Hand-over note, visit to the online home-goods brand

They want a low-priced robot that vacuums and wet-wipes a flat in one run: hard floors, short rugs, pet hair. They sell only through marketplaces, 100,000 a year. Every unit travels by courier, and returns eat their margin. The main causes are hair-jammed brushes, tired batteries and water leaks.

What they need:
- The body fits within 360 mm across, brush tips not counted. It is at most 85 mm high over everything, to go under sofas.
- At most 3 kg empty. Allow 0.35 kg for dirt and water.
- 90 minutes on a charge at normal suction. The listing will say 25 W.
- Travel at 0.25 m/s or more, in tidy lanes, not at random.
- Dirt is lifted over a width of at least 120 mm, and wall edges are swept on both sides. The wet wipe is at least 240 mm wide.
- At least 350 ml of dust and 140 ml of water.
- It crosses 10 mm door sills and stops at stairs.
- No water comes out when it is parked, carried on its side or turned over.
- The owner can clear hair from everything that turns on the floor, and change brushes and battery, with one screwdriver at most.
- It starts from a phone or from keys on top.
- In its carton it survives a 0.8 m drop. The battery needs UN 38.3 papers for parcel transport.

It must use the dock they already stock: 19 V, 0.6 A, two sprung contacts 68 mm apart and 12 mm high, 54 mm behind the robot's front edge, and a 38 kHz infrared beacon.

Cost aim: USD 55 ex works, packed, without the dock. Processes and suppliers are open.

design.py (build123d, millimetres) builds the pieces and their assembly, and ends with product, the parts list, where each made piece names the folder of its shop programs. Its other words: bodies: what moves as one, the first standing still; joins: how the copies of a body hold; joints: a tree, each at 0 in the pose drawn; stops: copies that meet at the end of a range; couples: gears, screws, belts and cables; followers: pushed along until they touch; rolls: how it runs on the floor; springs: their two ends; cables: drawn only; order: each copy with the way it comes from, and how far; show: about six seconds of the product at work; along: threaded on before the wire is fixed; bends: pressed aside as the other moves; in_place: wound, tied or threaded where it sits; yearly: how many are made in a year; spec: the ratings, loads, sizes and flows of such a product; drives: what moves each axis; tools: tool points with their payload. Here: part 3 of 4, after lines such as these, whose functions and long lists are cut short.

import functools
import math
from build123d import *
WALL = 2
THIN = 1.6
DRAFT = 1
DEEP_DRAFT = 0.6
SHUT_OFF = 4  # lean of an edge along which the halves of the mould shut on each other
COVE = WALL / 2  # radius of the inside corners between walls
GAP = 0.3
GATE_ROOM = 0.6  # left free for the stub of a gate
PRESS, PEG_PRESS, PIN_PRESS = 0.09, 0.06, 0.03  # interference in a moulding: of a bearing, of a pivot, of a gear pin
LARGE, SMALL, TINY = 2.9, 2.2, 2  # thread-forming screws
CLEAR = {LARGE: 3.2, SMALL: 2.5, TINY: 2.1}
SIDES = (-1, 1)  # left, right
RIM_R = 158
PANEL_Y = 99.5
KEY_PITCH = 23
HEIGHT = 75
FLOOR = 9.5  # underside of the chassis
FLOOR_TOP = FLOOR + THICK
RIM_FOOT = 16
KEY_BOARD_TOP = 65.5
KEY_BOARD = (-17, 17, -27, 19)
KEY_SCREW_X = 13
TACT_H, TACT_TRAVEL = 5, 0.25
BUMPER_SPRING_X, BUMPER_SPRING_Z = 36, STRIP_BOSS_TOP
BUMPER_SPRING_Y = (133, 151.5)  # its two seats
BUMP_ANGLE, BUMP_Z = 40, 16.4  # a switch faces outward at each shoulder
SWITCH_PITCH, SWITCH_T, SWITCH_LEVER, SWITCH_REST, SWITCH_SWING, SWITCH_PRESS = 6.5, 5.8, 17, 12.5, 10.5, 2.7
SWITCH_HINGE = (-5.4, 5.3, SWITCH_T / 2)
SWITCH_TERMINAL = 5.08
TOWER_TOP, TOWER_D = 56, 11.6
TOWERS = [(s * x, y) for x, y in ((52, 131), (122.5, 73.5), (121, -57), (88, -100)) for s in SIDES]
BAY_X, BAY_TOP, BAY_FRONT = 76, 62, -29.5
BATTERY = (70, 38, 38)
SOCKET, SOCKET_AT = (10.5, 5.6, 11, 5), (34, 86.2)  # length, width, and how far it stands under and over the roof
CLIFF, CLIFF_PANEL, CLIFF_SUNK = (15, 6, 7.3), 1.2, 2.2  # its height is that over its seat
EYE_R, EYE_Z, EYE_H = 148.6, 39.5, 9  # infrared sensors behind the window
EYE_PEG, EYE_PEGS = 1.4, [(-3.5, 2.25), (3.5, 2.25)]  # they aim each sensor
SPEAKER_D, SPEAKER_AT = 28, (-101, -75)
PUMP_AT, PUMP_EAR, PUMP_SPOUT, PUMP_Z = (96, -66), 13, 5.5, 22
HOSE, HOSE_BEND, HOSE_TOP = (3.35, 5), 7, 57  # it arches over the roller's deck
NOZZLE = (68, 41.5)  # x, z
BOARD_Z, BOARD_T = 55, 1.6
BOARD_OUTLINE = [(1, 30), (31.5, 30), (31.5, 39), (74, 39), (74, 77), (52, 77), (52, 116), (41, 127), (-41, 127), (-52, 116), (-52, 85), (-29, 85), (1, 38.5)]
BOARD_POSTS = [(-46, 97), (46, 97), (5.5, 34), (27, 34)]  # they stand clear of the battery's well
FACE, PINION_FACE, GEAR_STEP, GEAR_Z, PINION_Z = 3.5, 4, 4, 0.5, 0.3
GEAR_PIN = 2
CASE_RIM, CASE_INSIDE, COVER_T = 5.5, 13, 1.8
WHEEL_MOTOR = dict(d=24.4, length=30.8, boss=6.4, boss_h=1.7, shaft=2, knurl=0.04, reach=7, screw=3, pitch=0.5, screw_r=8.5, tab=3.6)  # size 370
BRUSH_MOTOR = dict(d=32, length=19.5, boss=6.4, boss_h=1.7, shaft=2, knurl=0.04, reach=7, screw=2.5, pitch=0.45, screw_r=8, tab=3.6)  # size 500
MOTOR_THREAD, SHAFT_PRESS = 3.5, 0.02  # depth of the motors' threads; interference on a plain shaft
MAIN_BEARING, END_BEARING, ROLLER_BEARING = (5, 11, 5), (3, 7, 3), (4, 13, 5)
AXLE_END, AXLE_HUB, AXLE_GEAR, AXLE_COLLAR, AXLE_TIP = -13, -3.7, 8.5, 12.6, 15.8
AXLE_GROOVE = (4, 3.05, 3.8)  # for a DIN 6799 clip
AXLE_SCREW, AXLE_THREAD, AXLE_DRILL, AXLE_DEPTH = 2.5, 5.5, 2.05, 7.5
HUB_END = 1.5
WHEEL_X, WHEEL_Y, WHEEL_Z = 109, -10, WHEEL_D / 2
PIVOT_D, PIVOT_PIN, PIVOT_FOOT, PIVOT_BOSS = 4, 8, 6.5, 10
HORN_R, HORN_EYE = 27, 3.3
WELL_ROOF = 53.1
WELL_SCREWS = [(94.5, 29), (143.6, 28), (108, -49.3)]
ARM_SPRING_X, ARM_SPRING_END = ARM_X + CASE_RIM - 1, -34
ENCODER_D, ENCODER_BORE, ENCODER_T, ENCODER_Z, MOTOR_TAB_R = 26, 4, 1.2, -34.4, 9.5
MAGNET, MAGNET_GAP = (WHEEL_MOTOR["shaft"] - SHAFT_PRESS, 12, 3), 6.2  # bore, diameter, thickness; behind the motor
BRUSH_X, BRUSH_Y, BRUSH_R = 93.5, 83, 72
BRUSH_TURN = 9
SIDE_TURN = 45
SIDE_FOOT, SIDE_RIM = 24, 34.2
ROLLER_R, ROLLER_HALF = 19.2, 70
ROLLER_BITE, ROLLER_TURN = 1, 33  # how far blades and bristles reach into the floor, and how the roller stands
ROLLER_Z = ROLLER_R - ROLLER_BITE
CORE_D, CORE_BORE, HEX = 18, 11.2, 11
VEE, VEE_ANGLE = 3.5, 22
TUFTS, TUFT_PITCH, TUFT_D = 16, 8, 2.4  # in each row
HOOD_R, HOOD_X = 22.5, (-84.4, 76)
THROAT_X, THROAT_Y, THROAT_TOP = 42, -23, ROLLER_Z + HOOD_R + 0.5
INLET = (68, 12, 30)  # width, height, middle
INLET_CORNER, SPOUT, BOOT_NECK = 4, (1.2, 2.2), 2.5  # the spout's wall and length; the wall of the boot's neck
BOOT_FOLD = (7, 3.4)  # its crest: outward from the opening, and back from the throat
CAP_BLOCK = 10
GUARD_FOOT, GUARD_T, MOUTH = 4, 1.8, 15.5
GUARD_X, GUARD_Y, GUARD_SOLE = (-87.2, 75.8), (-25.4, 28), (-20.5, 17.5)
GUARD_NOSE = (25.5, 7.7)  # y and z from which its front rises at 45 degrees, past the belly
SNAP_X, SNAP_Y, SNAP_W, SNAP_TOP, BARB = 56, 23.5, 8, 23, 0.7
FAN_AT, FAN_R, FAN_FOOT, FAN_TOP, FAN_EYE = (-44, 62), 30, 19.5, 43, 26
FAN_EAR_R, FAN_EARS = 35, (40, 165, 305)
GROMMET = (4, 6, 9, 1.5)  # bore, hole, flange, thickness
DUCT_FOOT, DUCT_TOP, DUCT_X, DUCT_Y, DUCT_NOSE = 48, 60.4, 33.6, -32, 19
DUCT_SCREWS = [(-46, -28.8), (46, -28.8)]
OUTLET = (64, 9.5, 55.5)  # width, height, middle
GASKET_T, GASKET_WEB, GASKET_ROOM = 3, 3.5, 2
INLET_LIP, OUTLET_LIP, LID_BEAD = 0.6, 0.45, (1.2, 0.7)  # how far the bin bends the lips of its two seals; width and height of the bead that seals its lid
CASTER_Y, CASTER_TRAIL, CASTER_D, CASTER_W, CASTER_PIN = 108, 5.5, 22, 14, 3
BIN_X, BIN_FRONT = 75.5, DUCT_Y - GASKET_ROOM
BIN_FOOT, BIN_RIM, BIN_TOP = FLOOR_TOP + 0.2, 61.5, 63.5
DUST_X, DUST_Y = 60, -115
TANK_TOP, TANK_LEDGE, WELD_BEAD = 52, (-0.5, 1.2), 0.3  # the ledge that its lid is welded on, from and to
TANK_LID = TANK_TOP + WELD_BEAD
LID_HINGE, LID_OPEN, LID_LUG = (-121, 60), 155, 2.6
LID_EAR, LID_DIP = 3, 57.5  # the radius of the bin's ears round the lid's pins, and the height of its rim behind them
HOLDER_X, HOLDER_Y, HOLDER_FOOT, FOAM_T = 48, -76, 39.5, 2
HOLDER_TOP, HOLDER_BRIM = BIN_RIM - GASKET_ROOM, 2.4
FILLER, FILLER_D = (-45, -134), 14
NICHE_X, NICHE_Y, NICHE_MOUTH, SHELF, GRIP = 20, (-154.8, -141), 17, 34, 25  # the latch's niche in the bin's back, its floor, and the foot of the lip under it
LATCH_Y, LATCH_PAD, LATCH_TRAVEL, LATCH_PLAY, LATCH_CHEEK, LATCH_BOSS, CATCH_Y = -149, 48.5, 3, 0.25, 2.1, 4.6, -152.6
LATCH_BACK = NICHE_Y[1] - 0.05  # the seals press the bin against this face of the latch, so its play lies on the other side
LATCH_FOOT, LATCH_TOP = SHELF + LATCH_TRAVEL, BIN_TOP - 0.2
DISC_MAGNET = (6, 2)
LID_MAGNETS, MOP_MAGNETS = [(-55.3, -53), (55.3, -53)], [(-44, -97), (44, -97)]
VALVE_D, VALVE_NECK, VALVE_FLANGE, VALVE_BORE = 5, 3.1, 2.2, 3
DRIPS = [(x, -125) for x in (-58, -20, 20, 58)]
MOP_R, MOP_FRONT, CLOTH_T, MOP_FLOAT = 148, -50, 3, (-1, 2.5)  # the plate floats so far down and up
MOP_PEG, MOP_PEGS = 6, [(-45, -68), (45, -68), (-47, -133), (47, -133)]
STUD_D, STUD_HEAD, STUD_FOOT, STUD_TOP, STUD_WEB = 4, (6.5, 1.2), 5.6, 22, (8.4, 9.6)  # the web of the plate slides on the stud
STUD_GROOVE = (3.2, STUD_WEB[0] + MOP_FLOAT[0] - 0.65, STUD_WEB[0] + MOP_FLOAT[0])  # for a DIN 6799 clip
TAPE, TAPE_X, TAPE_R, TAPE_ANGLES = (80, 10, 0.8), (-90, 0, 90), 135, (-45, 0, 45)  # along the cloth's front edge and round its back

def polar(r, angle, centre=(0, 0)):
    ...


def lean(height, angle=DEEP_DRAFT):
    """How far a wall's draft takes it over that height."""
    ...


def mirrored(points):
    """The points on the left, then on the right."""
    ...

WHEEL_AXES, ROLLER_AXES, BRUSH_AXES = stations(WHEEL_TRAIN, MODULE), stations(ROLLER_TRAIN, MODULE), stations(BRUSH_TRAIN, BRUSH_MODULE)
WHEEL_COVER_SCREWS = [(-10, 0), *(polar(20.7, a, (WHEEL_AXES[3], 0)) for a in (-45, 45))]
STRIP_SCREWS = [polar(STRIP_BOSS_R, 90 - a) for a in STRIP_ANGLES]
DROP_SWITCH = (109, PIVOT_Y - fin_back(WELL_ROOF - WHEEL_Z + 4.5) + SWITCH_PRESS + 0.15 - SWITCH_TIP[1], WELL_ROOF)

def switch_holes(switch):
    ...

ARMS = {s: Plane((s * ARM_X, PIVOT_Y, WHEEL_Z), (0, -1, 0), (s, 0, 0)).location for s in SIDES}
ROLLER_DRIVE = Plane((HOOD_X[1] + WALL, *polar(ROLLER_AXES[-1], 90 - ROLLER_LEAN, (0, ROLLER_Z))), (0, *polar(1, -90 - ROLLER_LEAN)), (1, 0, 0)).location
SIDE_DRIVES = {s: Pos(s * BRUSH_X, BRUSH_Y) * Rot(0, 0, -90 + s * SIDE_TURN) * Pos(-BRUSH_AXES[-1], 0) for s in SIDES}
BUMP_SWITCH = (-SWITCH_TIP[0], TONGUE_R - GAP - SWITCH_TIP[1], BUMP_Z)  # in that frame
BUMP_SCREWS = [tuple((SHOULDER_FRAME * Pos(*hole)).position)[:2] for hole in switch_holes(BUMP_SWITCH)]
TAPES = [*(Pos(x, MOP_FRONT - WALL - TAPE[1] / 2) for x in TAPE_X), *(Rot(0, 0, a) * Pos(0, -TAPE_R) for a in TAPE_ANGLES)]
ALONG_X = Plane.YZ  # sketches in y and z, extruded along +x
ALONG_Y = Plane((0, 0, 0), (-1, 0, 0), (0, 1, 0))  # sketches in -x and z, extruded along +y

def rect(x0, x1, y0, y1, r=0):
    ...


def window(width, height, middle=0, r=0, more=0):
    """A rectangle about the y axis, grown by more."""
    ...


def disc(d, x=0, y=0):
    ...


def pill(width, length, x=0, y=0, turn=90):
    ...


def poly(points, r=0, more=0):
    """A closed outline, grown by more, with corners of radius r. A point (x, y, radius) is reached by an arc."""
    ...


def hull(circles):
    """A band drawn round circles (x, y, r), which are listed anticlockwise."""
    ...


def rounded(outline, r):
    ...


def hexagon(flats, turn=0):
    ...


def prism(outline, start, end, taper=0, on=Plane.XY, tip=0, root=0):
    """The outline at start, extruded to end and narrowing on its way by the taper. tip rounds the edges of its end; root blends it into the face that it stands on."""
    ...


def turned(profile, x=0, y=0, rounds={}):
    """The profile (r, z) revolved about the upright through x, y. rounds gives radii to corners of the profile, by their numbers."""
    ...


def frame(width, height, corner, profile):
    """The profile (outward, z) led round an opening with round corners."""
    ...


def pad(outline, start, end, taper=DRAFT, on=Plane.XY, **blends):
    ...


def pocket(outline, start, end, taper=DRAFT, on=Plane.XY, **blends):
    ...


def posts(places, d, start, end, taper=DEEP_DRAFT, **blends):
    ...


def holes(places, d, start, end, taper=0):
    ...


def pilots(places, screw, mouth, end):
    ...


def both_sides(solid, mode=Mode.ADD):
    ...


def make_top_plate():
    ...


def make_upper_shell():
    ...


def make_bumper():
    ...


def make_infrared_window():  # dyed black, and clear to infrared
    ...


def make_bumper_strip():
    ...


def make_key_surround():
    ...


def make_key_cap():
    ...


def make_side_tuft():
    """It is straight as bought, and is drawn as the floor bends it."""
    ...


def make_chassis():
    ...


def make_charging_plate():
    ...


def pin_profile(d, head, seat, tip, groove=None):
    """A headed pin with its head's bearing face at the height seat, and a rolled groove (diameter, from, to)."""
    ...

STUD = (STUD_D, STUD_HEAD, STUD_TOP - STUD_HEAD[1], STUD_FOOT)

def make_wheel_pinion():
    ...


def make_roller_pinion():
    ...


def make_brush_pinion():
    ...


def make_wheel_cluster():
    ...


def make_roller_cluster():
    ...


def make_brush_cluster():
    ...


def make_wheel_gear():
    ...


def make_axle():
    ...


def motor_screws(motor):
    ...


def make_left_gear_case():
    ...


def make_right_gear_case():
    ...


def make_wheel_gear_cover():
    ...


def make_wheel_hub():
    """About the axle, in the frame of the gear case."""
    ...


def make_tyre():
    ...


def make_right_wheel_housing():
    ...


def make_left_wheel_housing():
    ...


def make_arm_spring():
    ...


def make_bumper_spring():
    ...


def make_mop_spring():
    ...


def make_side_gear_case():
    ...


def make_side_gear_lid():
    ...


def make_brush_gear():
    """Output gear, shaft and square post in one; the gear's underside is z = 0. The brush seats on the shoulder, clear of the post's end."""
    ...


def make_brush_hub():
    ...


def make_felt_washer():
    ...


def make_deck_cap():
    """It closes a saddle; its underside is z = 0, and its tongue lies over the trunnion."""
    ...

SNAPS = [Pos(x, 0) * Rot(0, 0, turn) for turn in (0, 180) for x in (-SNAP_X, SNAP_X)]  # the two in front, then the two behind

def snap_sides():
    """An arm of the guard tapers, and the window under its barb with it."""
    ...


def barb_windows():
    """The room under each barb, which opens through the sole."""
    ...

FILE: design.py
def make_roller_guard():
    """Its rim meets the housing all round. The rear barbs are square; the front ones slope, and let go at a pull of 15 N on the mouth."""
    plate, inside, face = GUARD_FOOT + GUARD_T, HOOD_R - WALL + 0.2, SNAP_Y + 0.15
    sole = poly([(GUARD_Y[0], FLOOR), (GUARD_Y[0], FLOOR - 0.6), (GUARD_SOLE[0], GUARD_FOOT), (GUARD_SOLE[1], GUARD_FOOT),
                 GUARD_NOSE, (GUARD_Y[1], FLOOR + 0.7), (GUARD_Y[1], FLOOR_TOP), (GUARD_NOSE[0], FLOOR)])
    trough = poly([(-inside, FLOOR), (-MOUTH, plate), (MOUTH, plate), (inside, FLOOR)])
    with BuildPart() as guard:
        add(prism(sole, -100, 100, 0, ALONG_X) & prism(rect(*GUARD_X, -45, 45), FLOOR_TOP, GUARD_FOOT, DRAFT))
        add(prism(trough, -100, 100, 0, ALONG_X) & prism(rect(HOOD_X[0] + 1, HOOD_X[1] - WALL, -45, 45), FLOOR, plate, DRAFT), mode=Mode.SUBTRACT)
        pocket(rect(-ROLLER_HALF - 1, ROLLER_HALF + 1, -MOUTH, MOUTH, 2), GUARD_FOOT, plate, 0)
        pad(rect(HOOD_X[0] + 0.4, HOOD_X[0] + 3.4, -CAP_BLOCK / 2, CAP_BLOCK / 2), plate, ROLLER_Z - CAP_BLOCK / 2, DEEP_DRAFT)  # carries the end cap
        pad(rect(HOOD_X[0] - 2.5, HOOD_X[0] - 0.5, -7, 7), FLOOR, ROLLER_Z + 3, DEEP_DRAFT)  # and keeps the roller on its coupling
        arm = poly([(face, FLOOR), (face + 1.6, FLOOR), (face + 1.1, SNAP_TOP + 3.2), (face + 0.2, SNAP_TOP + 3.2), (SNAP_Y - BARB, SNAP_TOP + 1.1), (SNAP_Y - BARB, SNAP_TOP - 1)])
        with Locations(*SNAPS):
            add(prism(arm, -SNAP_W, SNAP_W, 0, ALONG_X) & snap_sides())
        add(barb_windows(), mode=Mode.SUBTRACT)
    return guard.part


def make_squeegee():
    """The lip behind the mouth: it stops what the roller throws back."""
    under = GUARD_FOOT - 0.8
    section = poly([(-MOUTH, GUARD_FOOT), (-MOUTH - 0.2, 0.1), (-MOUTH - 0.9, 0.1), (-MOUTH - 1.3, under), (GUARD_SOLE[0], under), (GUARD_SOLE[0], GUARD_FOOT)])
    with BuildPart() as lip:
        pad(section, -ROLLER_HALF, ROLLER_HALF, 0, ALONG_X)
    return lip.part


ROLLER_TUFTS = [Rot(0, 0, row + VEE_ANGLE * (1 - 2 * abs(z) / (TUFTS * TUFT_PITCH / 2))) * Pos(0, 0, z) * Rot(0, 90, 0)
                for row in (0, 180) for z in (TUFT_PITCH * (k - (TUFTS - 1) / 2) for k in range(TUFTS))]


def core_bores():
    """What the two core pins form: the hexagon of the drive, and the seat of the bearing."""
    hexagon_end, seat = ROLLER_HALF - 7, ROLLER_BEARING[2] - ROLLER_HALF
    return [prism(hexagon(HEX + 0.5, -ROLLER_TURN), ROLLER_HALF, hexagon_end, DEEP_DRAFT) + prism(disc(CORE_BORE), hexagon_end, 1, DEEP_DRAFT),
            prism(disc(ROLLER_BEARING[1] - PRESS), -ROLLER_HALF, seat) + prism(disc(CORE_BORE), seat, -1, DEEP_DRAFT)]


@functools.cache
def roller_core_blank():
    r, flange = CORE_D / 2, ROLLER_HALF - 1.8
    with BuildPart() as core:
        add(turned([(0, -ROLLER_HALF), (r + 2.5, -ROLLER_HALF), (r + 2.5, -flange), (r, 0.2 - flange), (r, flange - 0.2), (r + 2.5, flange), (r + 2.5, ROLLER_HALF), (0, ROLLER_HALF)]))
        add(core_bores(), mode=Mode.SUBTRACT)
    return core.part


def make_roller_core():
    with BuildPart() as core:
        add(roller_core_blank())
        holes(ROLLER_TUFTS, TUFT_D, 2, CORE_D)
    return core.part


def make_roller_blades():
    """Two V blades along +-y on thin feet, tied by three rings; moulded over the core."""
    half = ROLLER_HALF - 2.5

    def vee(thick, taper=0):
        line = [(-VEE, -half), (VEE, 0), (-VEE, half)]
        return prism(poly([(x + thick / 2, z) for x, z in line] + [(x - thick / 2, z) for x, z in line[::-1]]), -5, -ROLLER_R - 1, taper, Plane.XZ)

    with BuildPart() as blades:
        with PolarLocations(0, 2):
            add(vee(3.6))
        for start, end in ((-half, 4 - half), (-1.5, 1.5), (half - 4, half)):
            pad(window(30, 30), start, end, 0)
        add(prism(disc(CORE_D + 2), -ROLLER_HALF, ROLLER_HALF), mode=Mode.INTERSECT)
        with PolarLocations(0, 2):
            add(vee(1.8, DRAFT) & prism(disc(2 * ROLLER_R), -ROLLER_HALF, ROLLER_HALF))
        pocket(disc(CORE_D), -ROLLER_HALF, ROLLER_HALF, 0)
    return blades.part


def make_roller_end_cap():
    """Along the roller's axis, in the roller's frame."""
    face, end, pin = -ROLLER_HALF - 1, HOOD_X[0] - 0.2, (ROLLER_BEARING[0] + PEG_PRESS) / 2
    with BuildPart() as cap:
        add(turned([(0, face - WALL), (11.5, face - WALL), (11.5, face), (3, face), (3, -ROLLER_HALF), (pin, -ROLLER_HALF), (pin, ROLLER_BEARING[2] - ROLLER_HALF - 0.3),
                    (pin - 0.3, ROLLER_BEARING[2] - ROLLER_HALF), (0, ROLLER_BEARING[2] - ROLLER_HALF)]))
        pad(window(CAP_BLOCK + 0.15, CAP_BLOCK + 0.15, 0, 1), face - WALL, end, DEEP_DRAFT)
        pocket(window(CAP_BLOCK - 3.4, CAP_BLOCK - 3.4, 0, 0.6), end, face - WALL + 0.5)
    return cap.part


# Duct from the bin to the fan

def duct_outline(inset=0):
    x, corner = DUCT_X - 4, DUCT_Y + 5
    funnel = hull([(x, corner, 4 - inset), (*FAN_AT, DUCT_NOSE - inset), (-x, corner, 4 - inset)])
    return (funnel + rect(inset - DUCT_X, DUCT_X - inset, DUCT_Y - 3 * inset, corner)).face()


def make_duct():
    flange, floor = OUTLET[0] / 2 + GASKET_WEB + 0.5, DUCT_FOOT + THIN
    with BuildPart() as duct:
        pad(duct_outline(), DUCT_FOOT, DUCT_TOP, DEEP_DRAFT)
        pad(rect(-flange, flange, DUCT_Y, DUCT_Y + WALL), DUCT_FOOT, DUCT_TOP, DEEP_DRAFT)
        pad(rect(-flange, flange, DUCT_Y, DUCT_Y + WALL), DUCT_FOOT, INLET[2] + INLET[1] / 2 + BOOT_NECK, DEEP_DRAFT)  # closes the boot's slot
        pad(pill(6, 2 * DUCT_SCREWS[1][0] + 6, 0, DUCT_SCREWS[1][1], 0), DUCT_FOOT, DUCT_FOOT + WALL, 0)
        fillet(duct.edges().filter_by(Axis.X).sort_by_distance((0, DUCT_Y + WALL, DUCT_FOOT))[0], THIN / 2)  # root of the flange
        posts([FAN_AT], FAN_EYE + 7, DUCT_FOOT, FAN_TOP + GASKET_ROOM, 0, root=THIN / 2)
        pocket(duct_outline(THIN), DUCT_TOP, floor, DEEP_DRAFT, tip=THIN / 2)
        holes([FAN_AT], FAN_EYE, floor, FAN_TOP + GASKET_ROOM, DRAFT)
        holes(DUCT_SCREWS, CLEAR[SMALL], DUCT_FOOT, DUCT_FOOT + WALL)
    return duct.part


def make_duct_lid():
    flange = OUTLET[0] / 2 + GASKET_WEB + 0.5
    with BuildPart() as lid:
        pad(duct_outline(), DUCT_TOP, DUCT_TOP + THIN, 0)
        pad(rect(-flange, flange, DUCT_Y, DUCT_Y + WALL), DUCT_TOP, BIN_TOP + 0.4, DEEP_DRAFT)
        add((prism(duct_outline(THIN + 0.15), DUCT_TOP, DUCT_TOP - 1) - prism(duct_outline(THIN + 1.15), DUCT_TOP, DUCT_TOP - 1)) & prism(rect(-99, 99, DUCT_Y + 10, 99), 0, HEIGHT))  # tongue of the weld
    return lid.part


def gasket(opening, outside, thick=GASKET_T):
    with BuildPart() as foam:
        pad(outside, 0, thick, 0)
        pocket(opening, 0, thick, 0)
    return foam.part


def seal_lip(root, tip, thick):
    """A lip that flares outward from z = root to z = tip; suction draws it onto the bin."""
    return [(0.2 + 1.4 * thick, root), (2.6 + 0.7 * thick, tip - 0.7 * thick), (2.6, tip), (0, root)]


def make_inlet_gasket():
    """A boot of soft silicone, along z from the deck's throat to the bin: a cuff bonded over the spout, a fold that lets the deck float,
    a neck in the bay's wall, and a lip."""
    cuff, wall, end = SPOUT[0] - 0.25, THROAT_Y - BAY_FRONT, THROAT_Y - BIN_FRONT + lean(BIN_TOP - INLET[2])
    back, rim, (crest, fold) = wall + 2.2, BOOT_NECK + 2, BOOT_FOLD
    with BuildPart() as boot:
        add(frame(*INLET[:2], INLET_CORNER, [
            (cuff, 0.1), (cuff + 1.1, 0.1), (cuff + 1.1, 1.6), (crest, fold - 0.7), (crest, fold + 0.7), (1.8, 5.2), (1.8, wall - 0.9), (rim, wall - 0.9), (rim, wall), (BOOT_NECK, wall), (BOOT_NECK, back),
            (rim, back), (rim, back + 1.1), *seal_lip(back + 1.1, end + INLET_LIP, 0.6), (0, 4.95), (crest - 0.6, fold + 0.2), (crest - 0.6, fold - 0.2), (cuff, 2)]))
    return boot.part


def make_outlet_gasket():
    with BuildPart() as seal:
        add(frame(*OUTLET[:2], 2, [(0, 0), (GASKET_WEB, 0), (GASKET_WEB, 0.8), *seal_lip(0.8, GASKET_ROOM + lean(BIN_TOP - OUTLET[2]) + OUTLET_LIP, 0.8)]))
    return seal.part


def make_fan_gasket():
    return gasket(disc(FAN_EYE), disc(FAN_EYE + 2 * GASKET_WEB))


# Bin with water tank and mop

def bin_plan(inset=0):
    return (rect(inset - BIN_X, BIN_X - inset, -170, BIN_FRONT - inset) & disc(2 * (RIM_R - inset))).face()


def tank_plan(inset=0):
    """The tank lies behind the dust chamber, and reaches forward along its right side."""
    wall = WALL + inset
    return rounded((bin_plan(wall) - rect(-99, DUST_X + wall, DUST_Y - wall, 0) - rect(-NICHE_X - wall, NICHE_X + wall, -170, NICHE_Y[1] + wall)).face(), 2)


def niche_rooms():
    """In the bin's back: the latch's guide over the shelf, and a finger's room under it, behind a lip."""
    guide, mouth = rect(-NICHE_X, NICHE_X, *NICHE_Y, COVE + 0.4), rect(-NICHE_MOUTH, NICHE_MOUTH, -170, LATCH_Y)
    return [prism(guide, BIN_TOP, SHELF, DEEP_DRAFT, tip=COVE) + prism(mouth, BIN_TOP, SHELF, DEEP_DRAFT),
            prism(guide, BIN_FOOT, SHELF - WALL, DEEP_DRAFT, tip=COVE) + prism(mouth, BIN_FOOT, GRIP, DEEP_DRAFT)]


def lid_seat():
    """The bin's rim is lower where the lid lies, and dips behind the hinge, so that the open lid rests on the bin's back."""
    y, z = LID_HINGE
    rest = y - (BIN_TOP - z) * math.tan(math.radians(LID_OPEN / 2))
    lean = (BIN_TOP - LID_DIP) * math.tan(math.radians(SHUT_OFF))
    rim = [(0, BIN_TOP), (0, BIN_RIM), (y + LID_LUG, BIN_RIM), (y - LID_LUG, BIN_RIM, -LID_EAR), (y - LID_EAR - 1, LID_DIP), (rest + lean, LID_DIP), (rest, BIN_TOP)]
    return prism(poly(rim), -99, 99, 0, ALONG_X)


def bin_front_holes():
    """The inlet and the tank's air hole."""
    return [prism(window(INLET[0] - 2, INLET[1] - 1, INLET[2], 3.5), BIN_FRONT + 1, BIN_FRONT - 3.5, 0, ALONG_Y),
            prism(disc(VALVE_D, -NOZZLE[0], NOZZLE[1]), BIN_FRONT + 1, BIN_FRONT - 4.5, 0, ALONG_Y)]


def magnet_seats(places, start, end, mouth, way):
    """Bosses from start to end, each with a pocket that goes up or down from its mouth."""
    posts(places, DISC_MAGNET[0] + 2.6, start, end)
    holes(places, DISC_MAGNET[0] + 0.15, mouth, mouth + way * DISC_MAGNET[1])


def make_bin():
    floor = BIN_FOOT + WALL
    with BuildPart() as tray:
        pad(rounded(bin_plan(), 3), BIN_TOP, BIN_FOOT, DEEP_DRAFT)
        pocket(rect(WALL - BIN_X, DUST_X, DUST_Y, BIN_FRONT - WALL, 2), BIN_TOP, floor, DEEP_DRAFT, tip=COVE)
        pocket(tank_plan(TANK_LEDGE[0]), BIN_TOP, TANK_TOP, DEEP_DRAFT)
        pocket(tank_plan(TANK_LEDGE[1]), TANK_TOP, floor, DEEP_DRAFT, tip=COVE)
        add(lid_seat(), mode=Mode.SUBTRACT)
        pocket(rect(-OUTLET[0] / 2, OUTLET[0] / 2, BIN_FRONT - 4, BIN_FRONT + 2), BIN_RIM, OUTLET[2] - OUTLET[1] / 2 + 1)
        add(niche_rooms(), mode=Mode.SUBTRACT)
        pocket(rect(-3, 3, LATCH_Y, NICHE_Y[1] + GATE_ROOM), BIN_TOP, LATCH_TOP - LATCH_TRAVEL - WALL, DEEP_DRAFT)  # the latch's gate runs here
        holes([(0, LATCH_Y)], LATCH_BOSS + 0.3, SHELF - WALL, SHELF)
        for wall, inward in ((WALL - BIN_X, 1), (DUST_X, -1)):
            for y, top in ((-45, HOLDER_TOP - THIN), (-68, HOLDER_TOP - THIN), (HOLDER_Y - HOLDER_BRIM - 1.3, HOLDER_TOP)):
                pad(rect(wall - 0.5 * inward, wall + 3.5 * inward, y - 1, y + 1), floor, top, DEEP_DRAFT)  # ribs that carry the filter holder
        posts(MOP_PEGS, MOP_PEG + 3.6, floor, BIN_FOOT + 10, root=COVE)
        holes(MOP_PEGS, MOP_PEG, BIN_FOOT, BIN_FOOT + 8.2, DEEP_DRAFT)
        posts(MOP_MAGNETS, STUD_HEAD[0] + 4.6, floor, STUD_TOP + DISC_MAGNET[1] + THIN, root=COVE)
        holes(MOP_MAGNETS, STUD_HEAD[0] + 1, BIN_FOOT, STUD_TOP, DEEP_DRAFT)  # the mop's studs reach up to their magnets
        holes(MOP_MAGNETS, DISC_MAGNET[0] + 0.15, STUD_TOP, STUD_TOP + DISC_MAGNET[1])
        posts(DRIPS, VALVE_D + 3.5, floor, BIN_FOOT + VALVE_NECK, 0)
        holes(DRIPS, VALVE_D, BIN_FOOT, BIN_FOOT + VALVE_NECK)
        add(bin_front_holes(), mode=Mode.SUBTRACT)
        both_sides(prism(disc(GEAR_PIN + 0.2, *LID_HINGE), BIN_X + 1, BIN_X - 3, 0, ALONG_X), Mode.SUBTRACT)  # the lid's pins turn here
    return tray.part


def well_rim(inner, outer):
    """A band round three sides of the filter well, measured outward from the middle of its gasket."""
    x, y = HOLDER_X + (HOLDER_BRIM - THIN) / 2, HOLDER_Y - (HOLDER_BRIM - THIN) / 2
    return (rect(-x - outer, x + outer, y - outer, BIN_FRONT - WALL - 0.2) - rect(-x - inner, x + inner, y - inner, 0, 1.4)).face()


def make_bin_lid():
    y, z = LID_HINGE
    lug, back = BIN_X - WALL - TANK_LEDGE[0] - GAP, DUST_Y - WALL - 0.4
    with BuildPart() as lid:
        pad(rect(-BIN_X, BIN_X, back, BIN_FRONT, 1.5), BIN_RIM, BIN_TOP, 0)
        bevel = poly([(back, BIN_TOP), (back, BIN_TOP - 1.1), (back + 2.5, BIN_TOP)])
        pocket(bevel, FILLER[0] - FILLER_D / 2, FILLER[0] + FILLER_D / 2, 0, ALONG_X)  # clears the filler plug when the lid is open
        both_sides(prism(rect(lug - 16, lug, y - LID_LUG, DUST_Y), BIN_RIM, BIN_TOP))
        both_sides(prism(rect(lug - 4, lug, y - LID_LUG, y + LID_LUG, 0.6), BIN_RIM, z - LID_LUG, DEEP_DRAFT))
        both_sides(prism(disc(GEAR_PIN, y, z), lug - 5, lug + 1, 0, ALONG_X), Mode.SUBTRACT)
        for x in (3.2 - BIN_X, DUST_X - 1.2):
            pad(rect(x - 0.6, x + 0.6, DUST_Y + 8, HOLDER_Y - 4), BIN_RIM, BIN_RIM - 1.5, 0)  # dust lips
        pad(well_rim(-LID_BEAD[0] / 2, LID_BEAD[0] / 2), BIN_RIM, BIN_RIM - LID_BEAD[1], 0)  # presses into the gasket
        magnet_seats(LID_MAGNETS, BIN_RIM, HOLDER_TOP + 0.2, HOLDER_TOP + 0.2, 1)
        pocket(pill(7, 30, 0, BIN_FRONT - 12, 0), BIN_TOP, BIN_TOP - 0.6, 0)  # grip for a fingertip
    return lid.part


def make_tank_lid():
    top, (edge, inner) = TANK_LID + WALL, TANK_LEDGE

    def band(start, width):
        return (tank_plan(start) - tank_plan(start + width)).face()

    with BuildPart() as lid:
        pad(tank_plan(edge + GATE_ROOM), TANK_LID, top, 0)
        pad(band(inner + 0.15, 1.1), TANK_LID, TANK_TOP - 1.5, 0)  # tongue that locates it
        pad(band((edge + inner) / 2 - 0.15, 0.6), TANK_LID, TANK_TOP, 30)  # energy director of the ultrasonic weld, drawn before it melts
        posts([FILLER], FILLER_D + 3.6, top, top + 2, 0)
        holes([FILLER], FILLER_D, top + 2, TANK_LID, DRAFT)
    return lid.part


def latch_plan(inset=0):
    """The part that runs in the niche."""
    more = LATCH_PLAY + inset
    return rect(more - NICHE_X, NICHE_X - more, NICHE_Y[0] + more, LATCH_BACK - inset, COVE + 0.4)


def latch_nose(inset=0, corner=1):
    """The part that shows in the niche's mouth."""
    half = NICHE_MOUTH - 0.6 - inset
    return rounded((rect(-half, half, -170, LATCH_Y) & disc(2 * (RIM_R - 0.2 - inset))).face(), corner)


def thumb_room():
    half = NICHE_X - LATCH_PLAY - LATCH_CHEEK
    return prism(rect(-half, half, -170, LATCH_BACK - THIN, COVE + 1), LATCH_TOP, LATCH_PAD + 1.5, SHUT_OFF, tip=THIN / 2)


def make_bin_latch():
    """A thumb presses its pad down, while a finger hooks under the bin's lip. Each of its two cheeks ends in a barb."""
    side = NICHE_X - LATCH_PLAY
    barb = poly([(CATCH_Y, LATCH_TOP), (CATCH_Y + 7.5, LATCH_TOP), (CATCH_Y + 0.8, LATCH_TOP + 2.6), (CATCH_Y + 0.05, LATCH_TOP + 2.6)])
    with BuildPart() as latch:
        pad(latch_plan(), LATCH_TOP, LATCH_FOOT, DEEP_DRAFT, tip=COVE)  # its foot clears the shelf's corners
        add(thumb_room(), mode=Mode.SUBTRACT)
        pad(latch_nose(), LATCH_PAD + 1.5, LATCH_FOOT, DEEP_DRAFT)
        pocket(rect(-14.5, 14.5, NICHE_Y[0], NICHE_Y[1] - 4, 2), LATCH_PAD + 1.5, LATCH_PAD, 0, tip=COVE)  # dish of the pad
        pocket((latch_plan(THIN + 0.3) + latch_nose(THIN + 0.2, COVE + 0.4)).face(), LATCH_FOOT, LATCH_PAD - WALL, DEEP_DRAFT, tip=COVE)
        both_sides(prism(barb, 0, side, 0, ALONG_X) & prism(rect(side - LATCH_CHEEK, side, -170, 0), LATCH_TOP, HEIGHT, DEEP_DRAFT))
        posts([(0, LATCH_Y)], LATCH_BOSS + 0.2, LATCH_PAD - WALL, SHELF - WALL)
        pilots([(0, LATCH_Y)], SMALL, SHELF - WALL, LATCH_PAD - WALL - 1)
    return latch.part


def holder_plan(inset=0):
    return rect(inset - HOLDER_X, HOLDER_X - inset, HOLDER_Y + inset, BIN_FRONT - WALL - 0.2 - inset, 3 - min(inset, 2))


def holder_outlet(reach=0):
    """The notch in its front, through which the air leaves."""
    return prism(rect(-OUTLET[0] / 2, OUTLET[0] / 2, BIN_FRONT - 3 * WALL, BIN_FRONT + reach), HOLDER_TOP, OUTLET[2] - OUTLET[1] / 2 + 2, SHUT_OFF)


def make_filter_holder():
    front = BIN_FRONT - WALL - 0.2
    with BuildPart() as holder:
        pad(rect(WALL + GAP - BIN_X, DUST_X - GAP, HOLDER_Y - HOLDER_BRIM, front, 2), HOLDER_TOP, HOLDER_TOP - THIN, 0)
        pad(holder_plan(), HOLDER_TOP - THIN, HOLDER_FOOT, DRAFT)
        magnet_seats(LID_MAGNETS, HOLDER_TOP - THIN, HOLDER_TOP - 3.4, HOLDER_TOP, -1)
        pocket(holder_plan(THIN), HOLDER_TOP, HOLDER_FOOT + THIN, DRAFT)
        add(holder_outlet(), mode=Mode.SUBTRACT)
        with Locations((0, (HOLDER_Y + front) / 2)):
            with GridLocations(14.5, 16, 6, 2):
                pocket(window(12.5, 14, 0, 1.5), HOLDER_FOOT, HOLDER_FOOT + THIN, 0)
    return holder.part


def make_lid_gasket():
    """Soft open-cell polyurethane, 5 kPa at 25%. It just fills the room under the lid, and only the lid's bead squeezes it, with about 2 N."""
    half = (HOLDER_BRIM + THIN) / 2
    with BuildPart() as foam:
        pad(well_rim(-half, half), 0, GASKET_ROOM, 0)
    return foam.part


def make_coarse_filter():
    with BuildPart() as pad_of_foam:
        pad(holder_plan(THIN + 0.4), 0, FOAM_T, 0)
    return pad_of_foam.part


def make_inlet_flap():
    with BuildPart() as flap:
        pad(window(INLET[0] + 4, INLET[1] + 6, 0, 2), 0, 0.8, 0)
    return flap.part


def make_filler_plug():
    r = FILLER_D / 2
    with BuildPart() as plug:
        add(turned([(0, WALL), (r + 2.5, WALL), (r + 2.5, 0), (r + 0.2, 0), (r + 0.15, -4), (r + 0.5, -4.3), (r - 0.4, -5.8), (r - 1.8, -5.8), (r - 1.9, 0), (0, 0)]))
        pad(pill(8, 16, r + 3, 0, 0), WALL, 0.5, 0)  # tab to pull it by
    return plug.part


def mop_plan(inset=0):
    return rounded((disc(2 * (MOP_R - inset)) & rect(-170, 170, -170, MOP_FRONT - inset)).face(), 8 - inset)

def make_mop_plate():
    """Its whole underside lies on the cloth; the tapes are sunk in it."""
    top, roof, shoulder = CLOTH_T + COVER_T, CLOTH_T + 2 * TAPE[2], BIN_FOOT - MOP_FLOAT[1]
    with BuildPart() as plate:
        pad(mop_plan(), CLOTH_T, top + WALL, DRAFT)
        pocket(mop_plan(THIN), top + WALL, top, 0)
        for x in range(-110, 111, 44):
            pad(rect(x - 0.5, x + 0.5, -math.sqrt((MOP_R - 1.2) ** 2 - x * x), MOP_FRONT - 1), top, top + WALL, 0)  # stiffening ribs
        pad(rect(-108.5, 108.5, -99.5, -98.5), top, top + WALL, 0)
        with Locations(*TAPES):
            pad(window(*TAPE[:2], 0, 3, THIN), top, roof + THIN, 0)
        posts(MOP_PEGS, MOP_PEG + 3, top, shoulder)
        posts(MOP_PEGS, MOP_PEG - GAP, shoulder, shoulder + 8)
        with Locations(*MOP_MAGNETS):
            pad(pill(11.2, 17.2, -3, 0, 0), top, STUD_WEB[1])
            pocket(pill(8, 14, -3, 0, 0), CLOTH_T, STUD_WEB[0])  # the clip slides in here
        with Locations(*TAPES):
            pocket(window(*TAPE[:2], 0, 3, 0.2), CLOTH_T, roof, 0)
        holes(MOP_MAGNETS, STUD_D + 0.3, *STUD_WEB)
        holes(MOP_PEGS, MOP_PEG - 0.4, CLOTH_T, shoulder - THIN, DRAFT)
        holes(MOP_PEGS, MOP_PEG - 3.1, shoulder - THIN, shoulder + 6.5, DRAFT)
        holes(DRIPS, 6, CLOTH_T, top + WALL)
    return plate.part


def make_mop_stud():
    """Its head clings to a magnet in the bin; the plate slides on it, between a spring and a clip."""
    with BuildPart() as stud:
        add(turned(pin_profile(*STUD, STUD_GROOVE)))
    return stud.part


def make_mop_cloth():
    with BuildPart() as cloth:
        pad(mop_plan(-1), 0, CLOTH_T, 0)
    return cloth.part


# Boards

def make_main_board():
    with BuildPart() as board:
        pad(poly(BOARD_OUTLINE), 0, BOARD_T, 0)
        holes(BOARD_POSTS, 2.7, 0, BOARD_T)
    return board.part


def make_key_board():
    with BuildPart() as board:
        pad(rect(*KEY_BOARD), 0, BOARD_T, 0)
        holes([(s * KEY_SCREW_X, 0) for s in SIDES], 2.7, 0, BOARD_T)
    return board.part


def make_encoder_board():
    with BuildPart() as board:
        pad(disc(ENCODER_D), 0, ENCODER_T, 0)
        holes([(0, 0)], ENCODER_BORE, 0, ENCODER_T)
        holes([(s * MOTOR_TAB_R, 0) for s in SIDES], 2, 0, ENCODER_T)
    return board.part


# Bought parts

def screw(d, length, head, high, point):
    """A pan head screw with a cross recess; it bears on z = 0 and points to -z."""
    with BuildPart() as part:
        add(turned([(0, -length), (d / 2 - point[0], -length), (d / 2, point[1] - length), (d / 2, 0), (head / 2, 0), (head / 2, 0.5 * high), (0.31 * head, high, -0.55 * high - 0.2), (0, high)]))
        for turn in (0, 90):
            pocket(pill(0.2 * d, 0.52 * head, turn=turn), high, 0.35 * high, 0)
    return part.part


@functools.cache
def tapping_screw(d, length):
    return screw(d, length, round(1.9 * d, 1), round(0.83 * d, 1), (0.4 * d, 0.8 * d))


@functools.cache
def machine_screw(d, length):
    return screw(d, length, *{2.5: (5, 2.1), 3: (5.6, 2.4)}[d], (0.3, 0.3))


@functools.cache
def dowel(d, length):
    with BuildPart() as pin:
        pad(disc(d), 0, length, 0)
        chamfer(pin.edges().filter_by(GeomType.CIRCLE), d / 10)
    return pin.part


def make_lid_pin():
    with BuildPart() as pin:
        add(dowel(GEAR_PIN, 6))
        pad(disc(GEAR_PIN + 0.08), 0.4, 3.6, 0)  # the crests of its knurl, which bite in the lid's lug
    return pin.part


def make_disc_magnet():
    with BuildPart() as magnet:
        pad(disc(DISC_MAGNET[0]), 0, DISC_MAGNET[1], 0)
        chamfer(magnet.edges().filter_by(GeomType.CIRCLE), 0.15)
    return magnet.part


@functools.cache
def ring(bore, outside, thick):
    with BuildPart() as part:
        pad(disc(outside), 0, thick, 0)
        holes([(0, 0)], bore, 0, thick)
    return part.part


def inner_ring(bore, outside, width):
    return ring(bore, bore + 0.32 * (outside - bore), width)


def outer_ring(bore, outside, width):
    return ring(bore + 0.38 * (outside - bore), outside, width)


def e_clip(groove, outside, thick):
    with BuildPart() as clip:
        add(ring(groove, outside, thick))
        pocket(poly([(0, -0.42 * groove), (outside, -0.5 * groove), (outside, 0.5 * groove), (0, 0.42 * groove)]), 0, thick, 0)
    return clip.part


def motor_can(motor):
    """A brushed motor: its front lies on z = 0, with its two threads on the y axis and its two tabs on the x axis."""
    r, boss, bore, length = motor["d"] / 2, motor["boss"] / 2, motor["shaft"] / 2 + 0.02, motor["length"]
    with BuildPart() as can:
        add(turned([(bore, motor["boss_h"]), (boss, motor["boss_h"]), (boss, 0), (r - 0.9, 0), (r, -0.9, 0.9), (r, 3 - length), (r - 0.5, 3 - length),
                    (r - 0.5, -length), (boss, -length), (boss, -length - 1.5), (bore, -length - 1.5)]))
        holes(motor_screws(motor), motor["screw"], 0, -MOTOR_THREAD)
        with Locations(*((s * MOTOR_TAB_R, 0) for s in SIDES)):
            pad(window(0.4, 1.9), -length, -length - motor["tab"], 0)
    return can.part


def motor_shaft(motor, tail=1.5):
    with BuildPart() as rotor:
        pad(disc(motor["shaft"]), -motor["length"] - tail, motor["reach"], 0)
        chamfer(rotor.edges().filter_by(GeomType.CIRCLE), 0.2)
        if motor["knurl"]:
            pad(disc(motor["shaft"] + motor["knurl"]), WALL + PINION_Z, motor["reach"] - 0.7, 0)  # the crests of its knurl
    return rotor.part


def make_fan_housing():
    outlet = rect(-FAN_R + 0.2, 16 - FAN_R, -28, 0)
    with BuildPart() as fan:
        add(turned([(0, FAN_FOOT - 5), (13, FAN_FOOT - 5), (14, FAN_FOOT), (FAN_R, FAN_FOOT), (FAN_R, FAN_TOP - 3), (FAN_R - 3, FAN_TOP, -3), (0, FAN_TOP)]))
        pad(outlet, FAN_FOOT, FAN_TOP - 4, 0)
        for a in FAN_EARS:
            pad(hull([(*polar(FAN_EAR_R, a), 5), (*polar(FAN_R - 6, a), 5)]), FAN_FOOT, FAN_FOOT + GROMMET[3], 0)
        holes([polar(FAN_EAR_R, a) for a in FAN_EARS], GROMMET[1], FAN_FOOT, FAN_TOP - 12)
        holes([(0, 0)], 2 * FAN_R - 3, FAN_FOOT + 5, FAN_TOP - 2.5)
        pocket(rect(1.7 - FAN_R, 14.5 - FAN_R, -30, 0), FAN_FOOT + 5, FAN_TOP - 5.5, 0)
        holes([(0, 0)], FAN_EYE - 1, FAN_TOP, FAN_TOP - 3)
        holes([(0, 0)], 3.04, FAN_FOOT + 5, FAN_FOOT - 3)
    return fan.part


def make_fan_impeller():
    foot = FAN_FOOT + 5.5
    with BuildPart() as impeller:
        add(turned([(0, FAN_FOOT - 2.9), (1.5, FAN_FOOT - 2.9), (1.5, foot), (24, foot), (24, foot + 1.2), (8, foot + 1.2), (2, foot + 8), (0, foot + 8)]))
        with PolarLocations(0, 9):
            pad(poly([polar(10, 0), (*polar(23.6, 55), -17), polar(23.6, 58), (*polar(10, 7), 16)]), foot + 1.2, FAN_TOP - 4, 0)
    return impeller.part


def make_grommet():
    bore, hole, flange, t = GROMMET
    with BuildPart() as grommet:
        add(turned([(bore / 2, -t), (flange / 2, -t), (flange / 2, 0), (hole / 2, 0), (hole / 2, t), (flange / 2, t), (flange / 2, 2 * t), (bore / 2, 2 * t)]))
    return grommet.part


def make_battery():
    length, width, high = BATTERY
    with BuildPart() as pack:
        pad(window(width, high, high / 2, 9.3), -length / 2, length / 2, 0, ALONG_X)  # two by two cells in a shrunk sleeve
        for y, z in ((-width / 2, high / 2), (width / 2, high / 2)):
            pocket(disc(3, y * 1.04, z), -length / 2, length / 2, 0, ALONG_X)
    return pack.part


def make_battery_socket():
    """With the pack's plug in it. It snaps up through a roof whose top is z = 0."""
    length, width, under, over = SOCKET
    half = length / 2
    with BuildPart() as socket:
        pad(window(length - 3, width), -under, over, 0)
        pad(window(length + 2, width), -WALL - 1.2, -WALL, 0)
        pad(window(length, 3), over - 1, over, 0)
        both_sides(prism(poly([(half - 0.7, over), (half - 0.7, -1.5), (half, -1.5), (half, 0), (half + 0.7, 0), (half + 0.7, 0.3), (half, 2.2), (half, over)]), -1.5, 1.5, 0, Plane.XZ))
    return socket.part


def make_switch_case():
    with BuildPart() as case:
        pad(rect(-6.4, 6.4, -1.5, 5, 0.4), 0, SWITCH_T, 0)
        holes([(s * SWITCH_PITCH / 2, 0) for s in SIDES], CLEAR[TINY], 0, SWITCH_T)
        pocket(rect(-2.75, -0.25, 2.2, 5), SWITCH_T / 2 - 0.85, SWITCH_T / 2 + 0.85, 0)  # guide of the plunger
        holes([SWITCH_HINGE[:2]], 1.3, SWITCH_T / 2 - 1.7, SWITCH_T / 2 + 1.7)
        with GridLocations(SWITCH_TERMINAL, 0, 3, 1):
            pad(rect(-0.25, 0.25, -5, -1.5), SWITCH_T / 2 - 0.6, SWITCH_T / 2 + 0.6, 0)  # terminals
    return case.part


def make_switch_lever():
    with BuildPart() as lever:
        with Locations(Location(SWITCH_HINGE, (0, 0, SWITCH_REST))):
            pad(disc(1.2), -1.6, 1.6, 0)
            pad(rect(0, SWITCH_LEVER, -0.15, 0.15), -1.6, 1.6, 0)
        pad(disc(1.6, 1.5, SWITCH_T / 2), 4, 6.1, 0, ALONG_Y)  # plunger
    return lever.part


def make_tact_body():
    with BuildPart() as body:
        pad(window(6, 6), 0, 3.5, 0)
        holes([(0, 0)], 3.7, 3.5, 2.2)
        with GridLocations(7.5, 4.5, 2, 2):
            pad(window(1.5, 0.7), 0, 0.3, 0)
    return body.part


def make_tact_button():
    with BuildPart() as button:
        pad(disc(3.5), 2.7, TACT_H, 0)
        chamfer(button.edges().group_by(Axis.Z)[-1], 0.15)
    return button.part


def make_cliff_sensor():
    """It looks down through its seat, whose top is z = 0, and snaps in by two arms; face and barbs stay above the underside."""
    length, width, high = CLIFF
    half, panel, face = length / 2, -CLIFF_PANEL, -CLIFF_SUNK
    with BuildPart() as sensor:
        pad(window(length - 3.6, width), face, high, 0)
        pad(window(length, width), high - 1.5, high, 0)
        for s in SIDES:
            pad(rect(0, s * (half + 1.5), 1.9, width / 2), 0, 1.2, 0)  # feet
            pad(rect(0, s * (half + 1.5), -1.9, -width / 2), 0, 1.2, 0)
            pocket(disc(3.4, s * 2.7), face, face + 1.2, 10)  # emitter and receiver
        both_sides(prism(poly([(half - 0.8, high - 1), (half - 0.8, face), (half - 0.1, face), (half + 0.6, panel - 0.2), (half + 0.6, panel), (half, panel), (half, high - 1)]), -1.5, 1.5, 0, Plane.XZ))
    return sensor.part


def infrared_eye(width, lenses):
    """A sensor in its holder, looking along +y; two pegs aim it, and one screw clamps it on its boss."""
    with BuildPart() as eye:
        pad(rect(-width / 2, width / 2, -4.5, 3.4, 1), 0, EYE_H - 2.5, 0)
        pad(rect(-width / 2, width / 2, 2.4, 3.9), 0, EYE_H, 0)
        for x in lenses:
            pad(disc(3.6, x, EYE_H / 2), 3.9, 4.7, 25, ALONG_Y)
        holes([(0, 0)], CLEAR[SMALL], 0, EYE_H)
        holes([(0, 0)], 4.6, EYE_H, COVER_T)
        holes(EYE_PEGS, EYE_PEG + 0.1, 0, 1.7)
    return eye.part


def make_obstacle_sensor():
    return infrared_eye(14, (-4, 4))


def make_dock_receiver():
    return infrared_eye(10, (0,))


def make_speaker():
    """Its rim lies on z = 0 and it sounds toward -z."""
    r = SPEAKER_D / 2
    with BuildPart() as speaker:
        add(turned([(0, 1.3), (4.8, 2), (r - 2, 0.6), (r - 2, 0), (r, 0), (r, 1.1), (r - 2.3, 1.1), (r - 2.6, 3.1), (6.75, 3.1), (6.75, 5), (0, 5)]))
    return speaker.part


def make_air_pump():
    """It lies along y, with its two ears on z = -1."""
    with BuildPart() as pump:
        pad(window(18, 15, 0, 4), -6, 12, 0, ALONG_Y)
        pad((disc(15.5) & window(20, 12)).face(), -6, -25, 0, ALONG_Y)
        pad(disc(3.4, PUMP_SPOUT, 0), 12, 18, 0, ALONG_Y)
        pocket(disc(1.8, PUMP_SPOUT, 0), 18, 8, 0, ALONG_Y)
        pad(pill(6, 2 * PUMP_EAR + 6, turn=0), -1, 0.6, 0)
        holes([(s * PUMP_EAR, 0) for s in SIDES], CLEAR[SMALL], -1, 1)
    return pump.part


def make_air_hose():
    x, spout, barb = PUMP_AT[0] - PUMP_SPOUT, PUMP_AT[1] + 12.5, BAY_FRONT + 2.5
    rise, fall = spout + 16, barb + 6 + HOSE_BEND
    with BuildPart() as hose:
        with BuildLine() as way:
            FilletPolyline((x, spout, PUMP_Z), (x, rise, PUMP_Z), (x - 3, fall - 8, HOSE_TOP), (NOZZLE[0], fall, HOSE_TOP), (NOZZLE[0], fall, NOZZLE[1]), (NOZZLE[0], barb, NOZZLE[1]), radius=HOSE_BEND)
        with BuildSketch(Plane(way.line @ 0, z_dir=way.line % 0)):
            Circle(HOSE[1] / 2)
            Circle(HOSE[0] / 2, mode=Mode.SUBTRACT)
        sweep()
    return hose.part


def check_valve(way):
    """A duckbill in a grommet, which lets through along z (way 1) or against it (way -1), and is drawn shut. Its neck runs from z = 0 through the wall;
    its cup stays outside. It opens at 30 mbar, twice the head of the tank on its side."""
    r, bore, middle = VALVE_D / 2, VALVE_BORE / 2, VALVE_NECK / 2
    with BuildPart() as valve:
        add(turned([(bore, -0.6), (r + 1, -VALVE_FLANGE), (r + 1.3, 0.4 - VALVE_FLANGE), (r - 0.1, -0.8), (r + 1.5, -0.6), (r + 1.5, 0), (r + 0.2, 0), (r + 0.2, VALVE_NECK), (r + 0.7, VALVE_NECK),
                    (r - 0.5, VALVE_NECK + 1.4), (bore, VALVE_NECK + 1.4)]))
        beak = poly([(x, middle + way * z) for x, z in ((-bore - 0.4, -1.5), (-bore + 0.1, -1.5), (0, 0.9), (bore - 0.1, -1.5), (bore + 0.4, -1.5), (0.3, 1.5), (-0.3, 1.5))])
        add(prism(beak, -r, r, 0, Plane.XZ) & prism(disc(VALVE_BORE + 1), 0, VALVE_NECK))
    return valve.part


def make_tank_valve():
    return check_valve(-1)


def make_air_valve():
    return check_valve(1)


def make_fine_filter():
    pleats, high = 22, 9.5
    pitch = (2 * HOLDER_X - 8) / pleats
    zigzag = [(4 - HOLDER_X + pitch * k / 2, 0.6 + (high - 1.2) * (k % 2)) for k in range(2 * pleats + 1)]
    with BuildPart() as cassette:
        pad(holder_plan(THIN - PEG_PRESS / 2 + (HOLDER_TOP - HOLDER_FOOT - THIN - FOAM_T - high) * math.tan(math.radians(DRAFT))), high, 0)
        pocket(holder_plan(4.1), 0, high, 0)
        pad(poly([(x, z + 0.5) for x, z in zigzag] + [(x, z - 0.5) for x, z in zigzag[::-1]]), HOLDER_Y + 3.5, BIN_FRONT - WALL - 3.7, 0, ALONG_Y)
        pad(rect(-1, 1, HOLDER_Y + 2.5, BIN_FRONT - WALL - 2.7), high, high + 7.5, 0)  # handle
    return cassette.part


def make_roller_tuft():
    with BuildPart() as tuft:
        add(turned([(0, CORE_D / 2 - 3), (TUFT_D / 2, CORE_D / 2 - 3), (TUFT_D / 2, CORE_D / 2 + 0.5), (2.6, ROLLER_R - 0.25), (0, ROLLER_R - 0.05)]))  # sheared to the roller's round
    return tuft.part


def make_tape():
    with BuildPart() as tape:
        pad(window(*TAPE[:2], 0, 3), 0, TAPE[2], 0)
    return tape.part


# Where the copies lie

def at(x=0, y=0, z=0, along=(0, 0, 1)):
    """A place whose z axis points along the given way."""
    return Plane((x, y, z), x_dir=(0, 1, 0) if along[0] else (1, 0, 0), z_dir=along).location


def point(place, x=0, y=0, z=0):
    return [round(v, 3) for v in (place * Pos(x, y, z)).position]


def switch_place(x, y, z, s, turn=0):
    return Rot(0, 0, -s * turn) * Pos(s * x, y, z + SWITCH_T / 2) * Rot(0, 90 - 90 * s, 0) * Pos(0, 0, -SWITCH_T / 2)


UP, DOWN, AHEAD, BACK, RIGHT, LEFT = (0, 0, 1), (0, 0, -1), (0, 1, 0), (0, -1, 0), (1, 0, 0), (-1, 0, 0)
FLIP = Rot(180, 0, 0)
BOXES = [(ARMS[-1], WHEEL_AXES), (ARMS[1], WHEEL_AXES), (ROLLER_DRIVE, ROLLER_AXES)]
OUTPUTS = [box * Pos(axes[-1], 0) for box, axes in BOXES]
ENCODERS = [ARMS[s] * Pos(0, 0, ENCODER_Z) * Rot(0, 0, 90 - 90 * s) * FLIP for s in SIDES]
ROLLER_AXIS = at(z=ROLLER_Z, along=RIGHT)
ROLLER = ROLLER_AXIS * Rot(0, 0, ROLLER_TURN)
BRUSH_ANGLES = {s: 90 - s * (90 + BRUSH_TURN) for s in SIDES}
BRUSHES = [Pos(s * BRUSH_X, BRUSH_Y) * Rot(0, 0, BRUSH_ANGLES[s]) for s in SIDES]
BRUSH_PHASE = {s: BRUSH_ANGLES[s] + 90 - s * SIDE_TURN for s in SIDES}  # the output gear's angle in its case
SIDE_MOTORS = [SIDE_DRIVES[s] * Pos(0, 0, SIDE_RIM + WALL) * FLIP for s in SIDES]
MOTORS = [*(box * Pos(0, 0, -WALL) for box, _ in BOXES), *SIDE_MOTORS]
SWITCHES = [switch_place(*place, s, turn) for place, turn in ((BUMP_SWITCH, BUMP_ANGLE), (DROP_SWITCH, 0)) for s in SIDES]
TACTS = [Pos(0, PANEL_Y + s * KEY_PITCH / 2, KEY_BOARD_TOP) for s in SIDES]
ARM_SPRINGS = [at(s * ARM_SPRING_X, ARM_SPRING_END, WHEEL_Z + HORN_R, AHEAD) for s in SIDES]
BUMPER_SPRINGS = [at(s * BUMPER_SPRING_X, BUMPER_SPRING_Y[0], BUMPER_SPRING_Z, AHEAD) for s in SIDES]
LATCH_SPRING_AT = Pos(0, LATCH_Y, SHELF)
MOP_SPRINGS = [Pos(x, y, STUD_WEB[1]) for x, y in MOP_MAGNETS]
CASTER_AXLE = at(0, CASTER_Y - CASTER_TRAIL, CASTER_D / 2, RIGHT)
NOZZLE_AT = at(NOZZLE[0], BAY_FRONT - 3.1, NOZZLE[1], AHEAD)
FLAP_AT = Pos(0, BIN_FRONT - WALL - lean(BIN_TOP - INLET[2]), INLET[2]) * Rot(90 - DEEP_DRAFT, 0, 0)
VALVES = [Pos(x, y, BIN_FOOT) for x, y in DRIPS]
AIR_VALVE = at(NOZZLE[0], BIN_FRONT - lean(BIN_TOP - NOZZLE[1]), NOZZLE[1], BACK)

if __name__ == "__main__":
    short, medium, long = tapping_screw(SMALL, 6.5), tapping_screw(LARGE, 9.5), tapping_screw(LARGE, 19)
    washer, disc_magnet, lid_pin = ring(2.7, 6, 0.5), make_disc_magnet(), make_lid_pin()
    wheel_gear_cover, wheel_pinion, wheel_cluster, wheel_gear = make_wheel_gear_cover(), make_wheel_pinion(), make_wheel_cluster(), make_wheel_gear()
    wheel_hub, tyre, axle, encoder_board, arm_spring = make_wheel_hub(), make_tyre(), make_axle(), make_encoder_board(), make_arm_spring()
    wheel_motor, wheel_rotor = motor_can(WHEEL_MOTOR), motor_shaft(WHEEL_MOTOR, tail=MAGNET_GAP + MAGNET[2])
    brush_motor, brush_rotor = motor_can(BRUSH_MOTOR), motor_shaft(BRUSH_MOTOR)
    side_gear_case, side_gear_lid, brush_pinion, brush_cluster = make_side_gear_case(), make_side_gear_lid(), make_brush_pinion(), make_brush_cluster()
    brush_gear, brush_hub, side_tuft, felt_washer = make_brush_gear(), make_brush_hub(), make_side_tuft(), make_felt_washer()
    roller_cluster, roller_tuft, axle_clip = make_roller_cluster(), make_roller_tuft(), e_clip(AXLE_GROOVE[0], 9, 0.7)
    switch_case, switch_lever, tact_body, tact_button = make_switch_case(), make_switch_lever(), make_tact_body(), make_tact_button()
    cliff_sensor, obstacle_sensor, dock_receiver = make_cliff_sensor(), make_obstacle_sensor(), make_dock_receiver()
    contact, bumper_spring, grommet, tank_valve, tape = make_charging_plate(), make_bumper_spring(), make_grommet(), make_tank_valve(), make_tape()
    deck_cap, mop_stud, mop_spring, mop_clip = make_deck_cap(), make_mop_stud(), make_mop_spring(), e_clip(STUD_GROOVE[0], 7, 0.6)
    assembly = Compound(children=[
        Location() * make_chassis(),  # Chassis-1
        Location() * make_upper_shell(),  # Upper shell-1
        Location() * make_top_plate(),  # Top plate-1
        *[at(x, y, TOWER_TOP - WALL, DOWN) * medium for x, y in TOWERS],  # Shell screw
        Pos(0, PANEL_Y) * make_key_surround(),  # Key surround-1
        Pos(0, PANEL_Y) * make_key_cap(),  # Key cap-1
        Pos(0, PANEL_Y, KEY_BOARD_TOP - BOARD_T) * make_key_board(),  # Key board-1
        *[place * tact_body for place in TACTS],  # Key switch
        *[place * tact_button for place in TACTS],  # Key switch button
        *[at(s * KEY_SCREW_X, PANEL_Y, KEY_BOARD_TOP - BOARD_T, DOWN) * short for s in SIDES],  # Key board screw

        Location() * make_bumper(),  # Bumper-1
        Location() * make_infrared_window(),  # Infrared window-1
        Location() * make_bumper_strip(),  # Bumper strip-1
        *[at(x, y, RIM_FOOT - WALL, DOWN) * short for x, y in STRIP_SCREWS],  # Strip screw
        *[place * bumper_spring for place in BUMPER_SPRINGS],  # Bumper spring
        *[place * switch_case for place in SWITCHES],  # Microswitch
        *[place * switch_lever for place in SWITCHES],  # Microswitch lever
        *[Pos(x, y, z + SWITCH_T) * tapping_screw(TINY, 10) for z, places in ((BUMP_Z, BUMP_SCREWS), (WELL_ROOF, switch_holes(DROP_SWITCH))) for x, y in mirrored(places)],  # Switch screw

        ARMS[-1] * make_left_gear_case(),  # Left gear case-1
        ARMS[1] * make_right_gear_case(),  # Right gear case-1
        *[ARMS[s] * wheel_gear_cover for s in SIDES],  # Wheel gear cover
        *[place * wheel_motor for place in MOTORS[:2]],  # Wheel motor
        *[place * wheel_rotor for place in MOTORS[:2]],  # Wheel motor shaft
        *[place * encoder_board for place in ENCODERS],  # Encoder board
        *[place * Pos(0, 0, -WHEEL_MOTOR["length"] - MAGNET_GAP - MAGNET[2]) * ring(*MAGNET) for place in MOTORS[:2]],  # Encoder magnet
        *[ARMS[s] * Pos(WHEEL_AXES[n + 1], 0, GEAR_Z + n * GEAR_STEP) * wheel_cluster for s in SIDES for n in (0, 1)],  # Wheel cluster
        *[place * Pos(0, 0, AXLE_GEAR) * wheel_gear for place in OUTPUTS[:2]],  # Wheel gear
        *[place * wheel_hub for place in OUTPUTS[:2]],  # Wheel hub
        *[place * tyre for place in OUTPUTS[:2]],  # Tyre
        *[ARMS[s] * Pos(0, 0, PIVOT_FOOT) * dowel(PIVOT_D, PIVOT_PIN) for s in SIDES],  # Pivot pin
        *[ARMS[s] * Pos(x, y, CASE_RIM + COVER_T) * short for s in SIDES for x, y in WHEEL_COVER_SCREWS],  # Wheel cover screw
        Location() * make_left_wheel_housing(),  # Left wheel housing-1
        Location() * make_right_wheel_housing(),  # Right wheel housing-1
        *[Pos(x, y, WHEEL_Z + WALL) * medium for x, y in mirrored(WELL_SCREWS)],  # Wheel housing screw
        *[place * arm_spring for place in ARM_SPRINGS],  # Arm spring

        *[ARMS[s] * Pos(0, 0, PINION_Z) * wheel_pinion for s in SIDES],  # Wheel pinion
        ROLLER_DRIVE * Pos(0, 0, PINION_Z) * make_roller_pinion(),  # Roller pinion-1
        *[place * axle for place in OUTPUTS],  # Axle
        *[place * Pos(0, 0, AXLE_GROOVE[1]) * axle_clip for place in OUTPUTS],  # Axle clip
        *[place * Pos(0, 0, AXLE_END - HUB_END) * FLIP * machine_screw(AXLE_SCREW, 6) for place in OUTPUTS],  # Axle screw
        *[place * Pos(0, 0, -WALL) * inner_ring(*MAIN_BEARING) for place in OUTPUTS],  # Main bearing inner ring
        *[place * Pos(0, 0, -WALL) * outer_ring(*MAIN_BEARING) for place in OUTPUTS],  # Main bearing outer ring
        *[place * Pos(0, 0, CASE_INSIDE) * inner_ring(*END_BEARING) for place in OUTPUTS],  # End bearing inner ring
        *[place * Pos(0, 0, CASE_INSIDE) * outer_ring(*END_BEARING) for place in OUTPUTS],  # End bearing outer ring
        *[box * Pos(axes[n + 1], 0, n - 1) * dowel(GEAR_PIN, 14) for box, axes in BOXES for n in (0, 1)],  # Gear pin
        *[place * Pos(x, y, WALL) * machine_screw(WHEEL_MOTOR["screw"], 5) for place in MOTORS[:2] for x, y in motor_screws(WHEEL_MOTOR)],  # Wheel motor screw
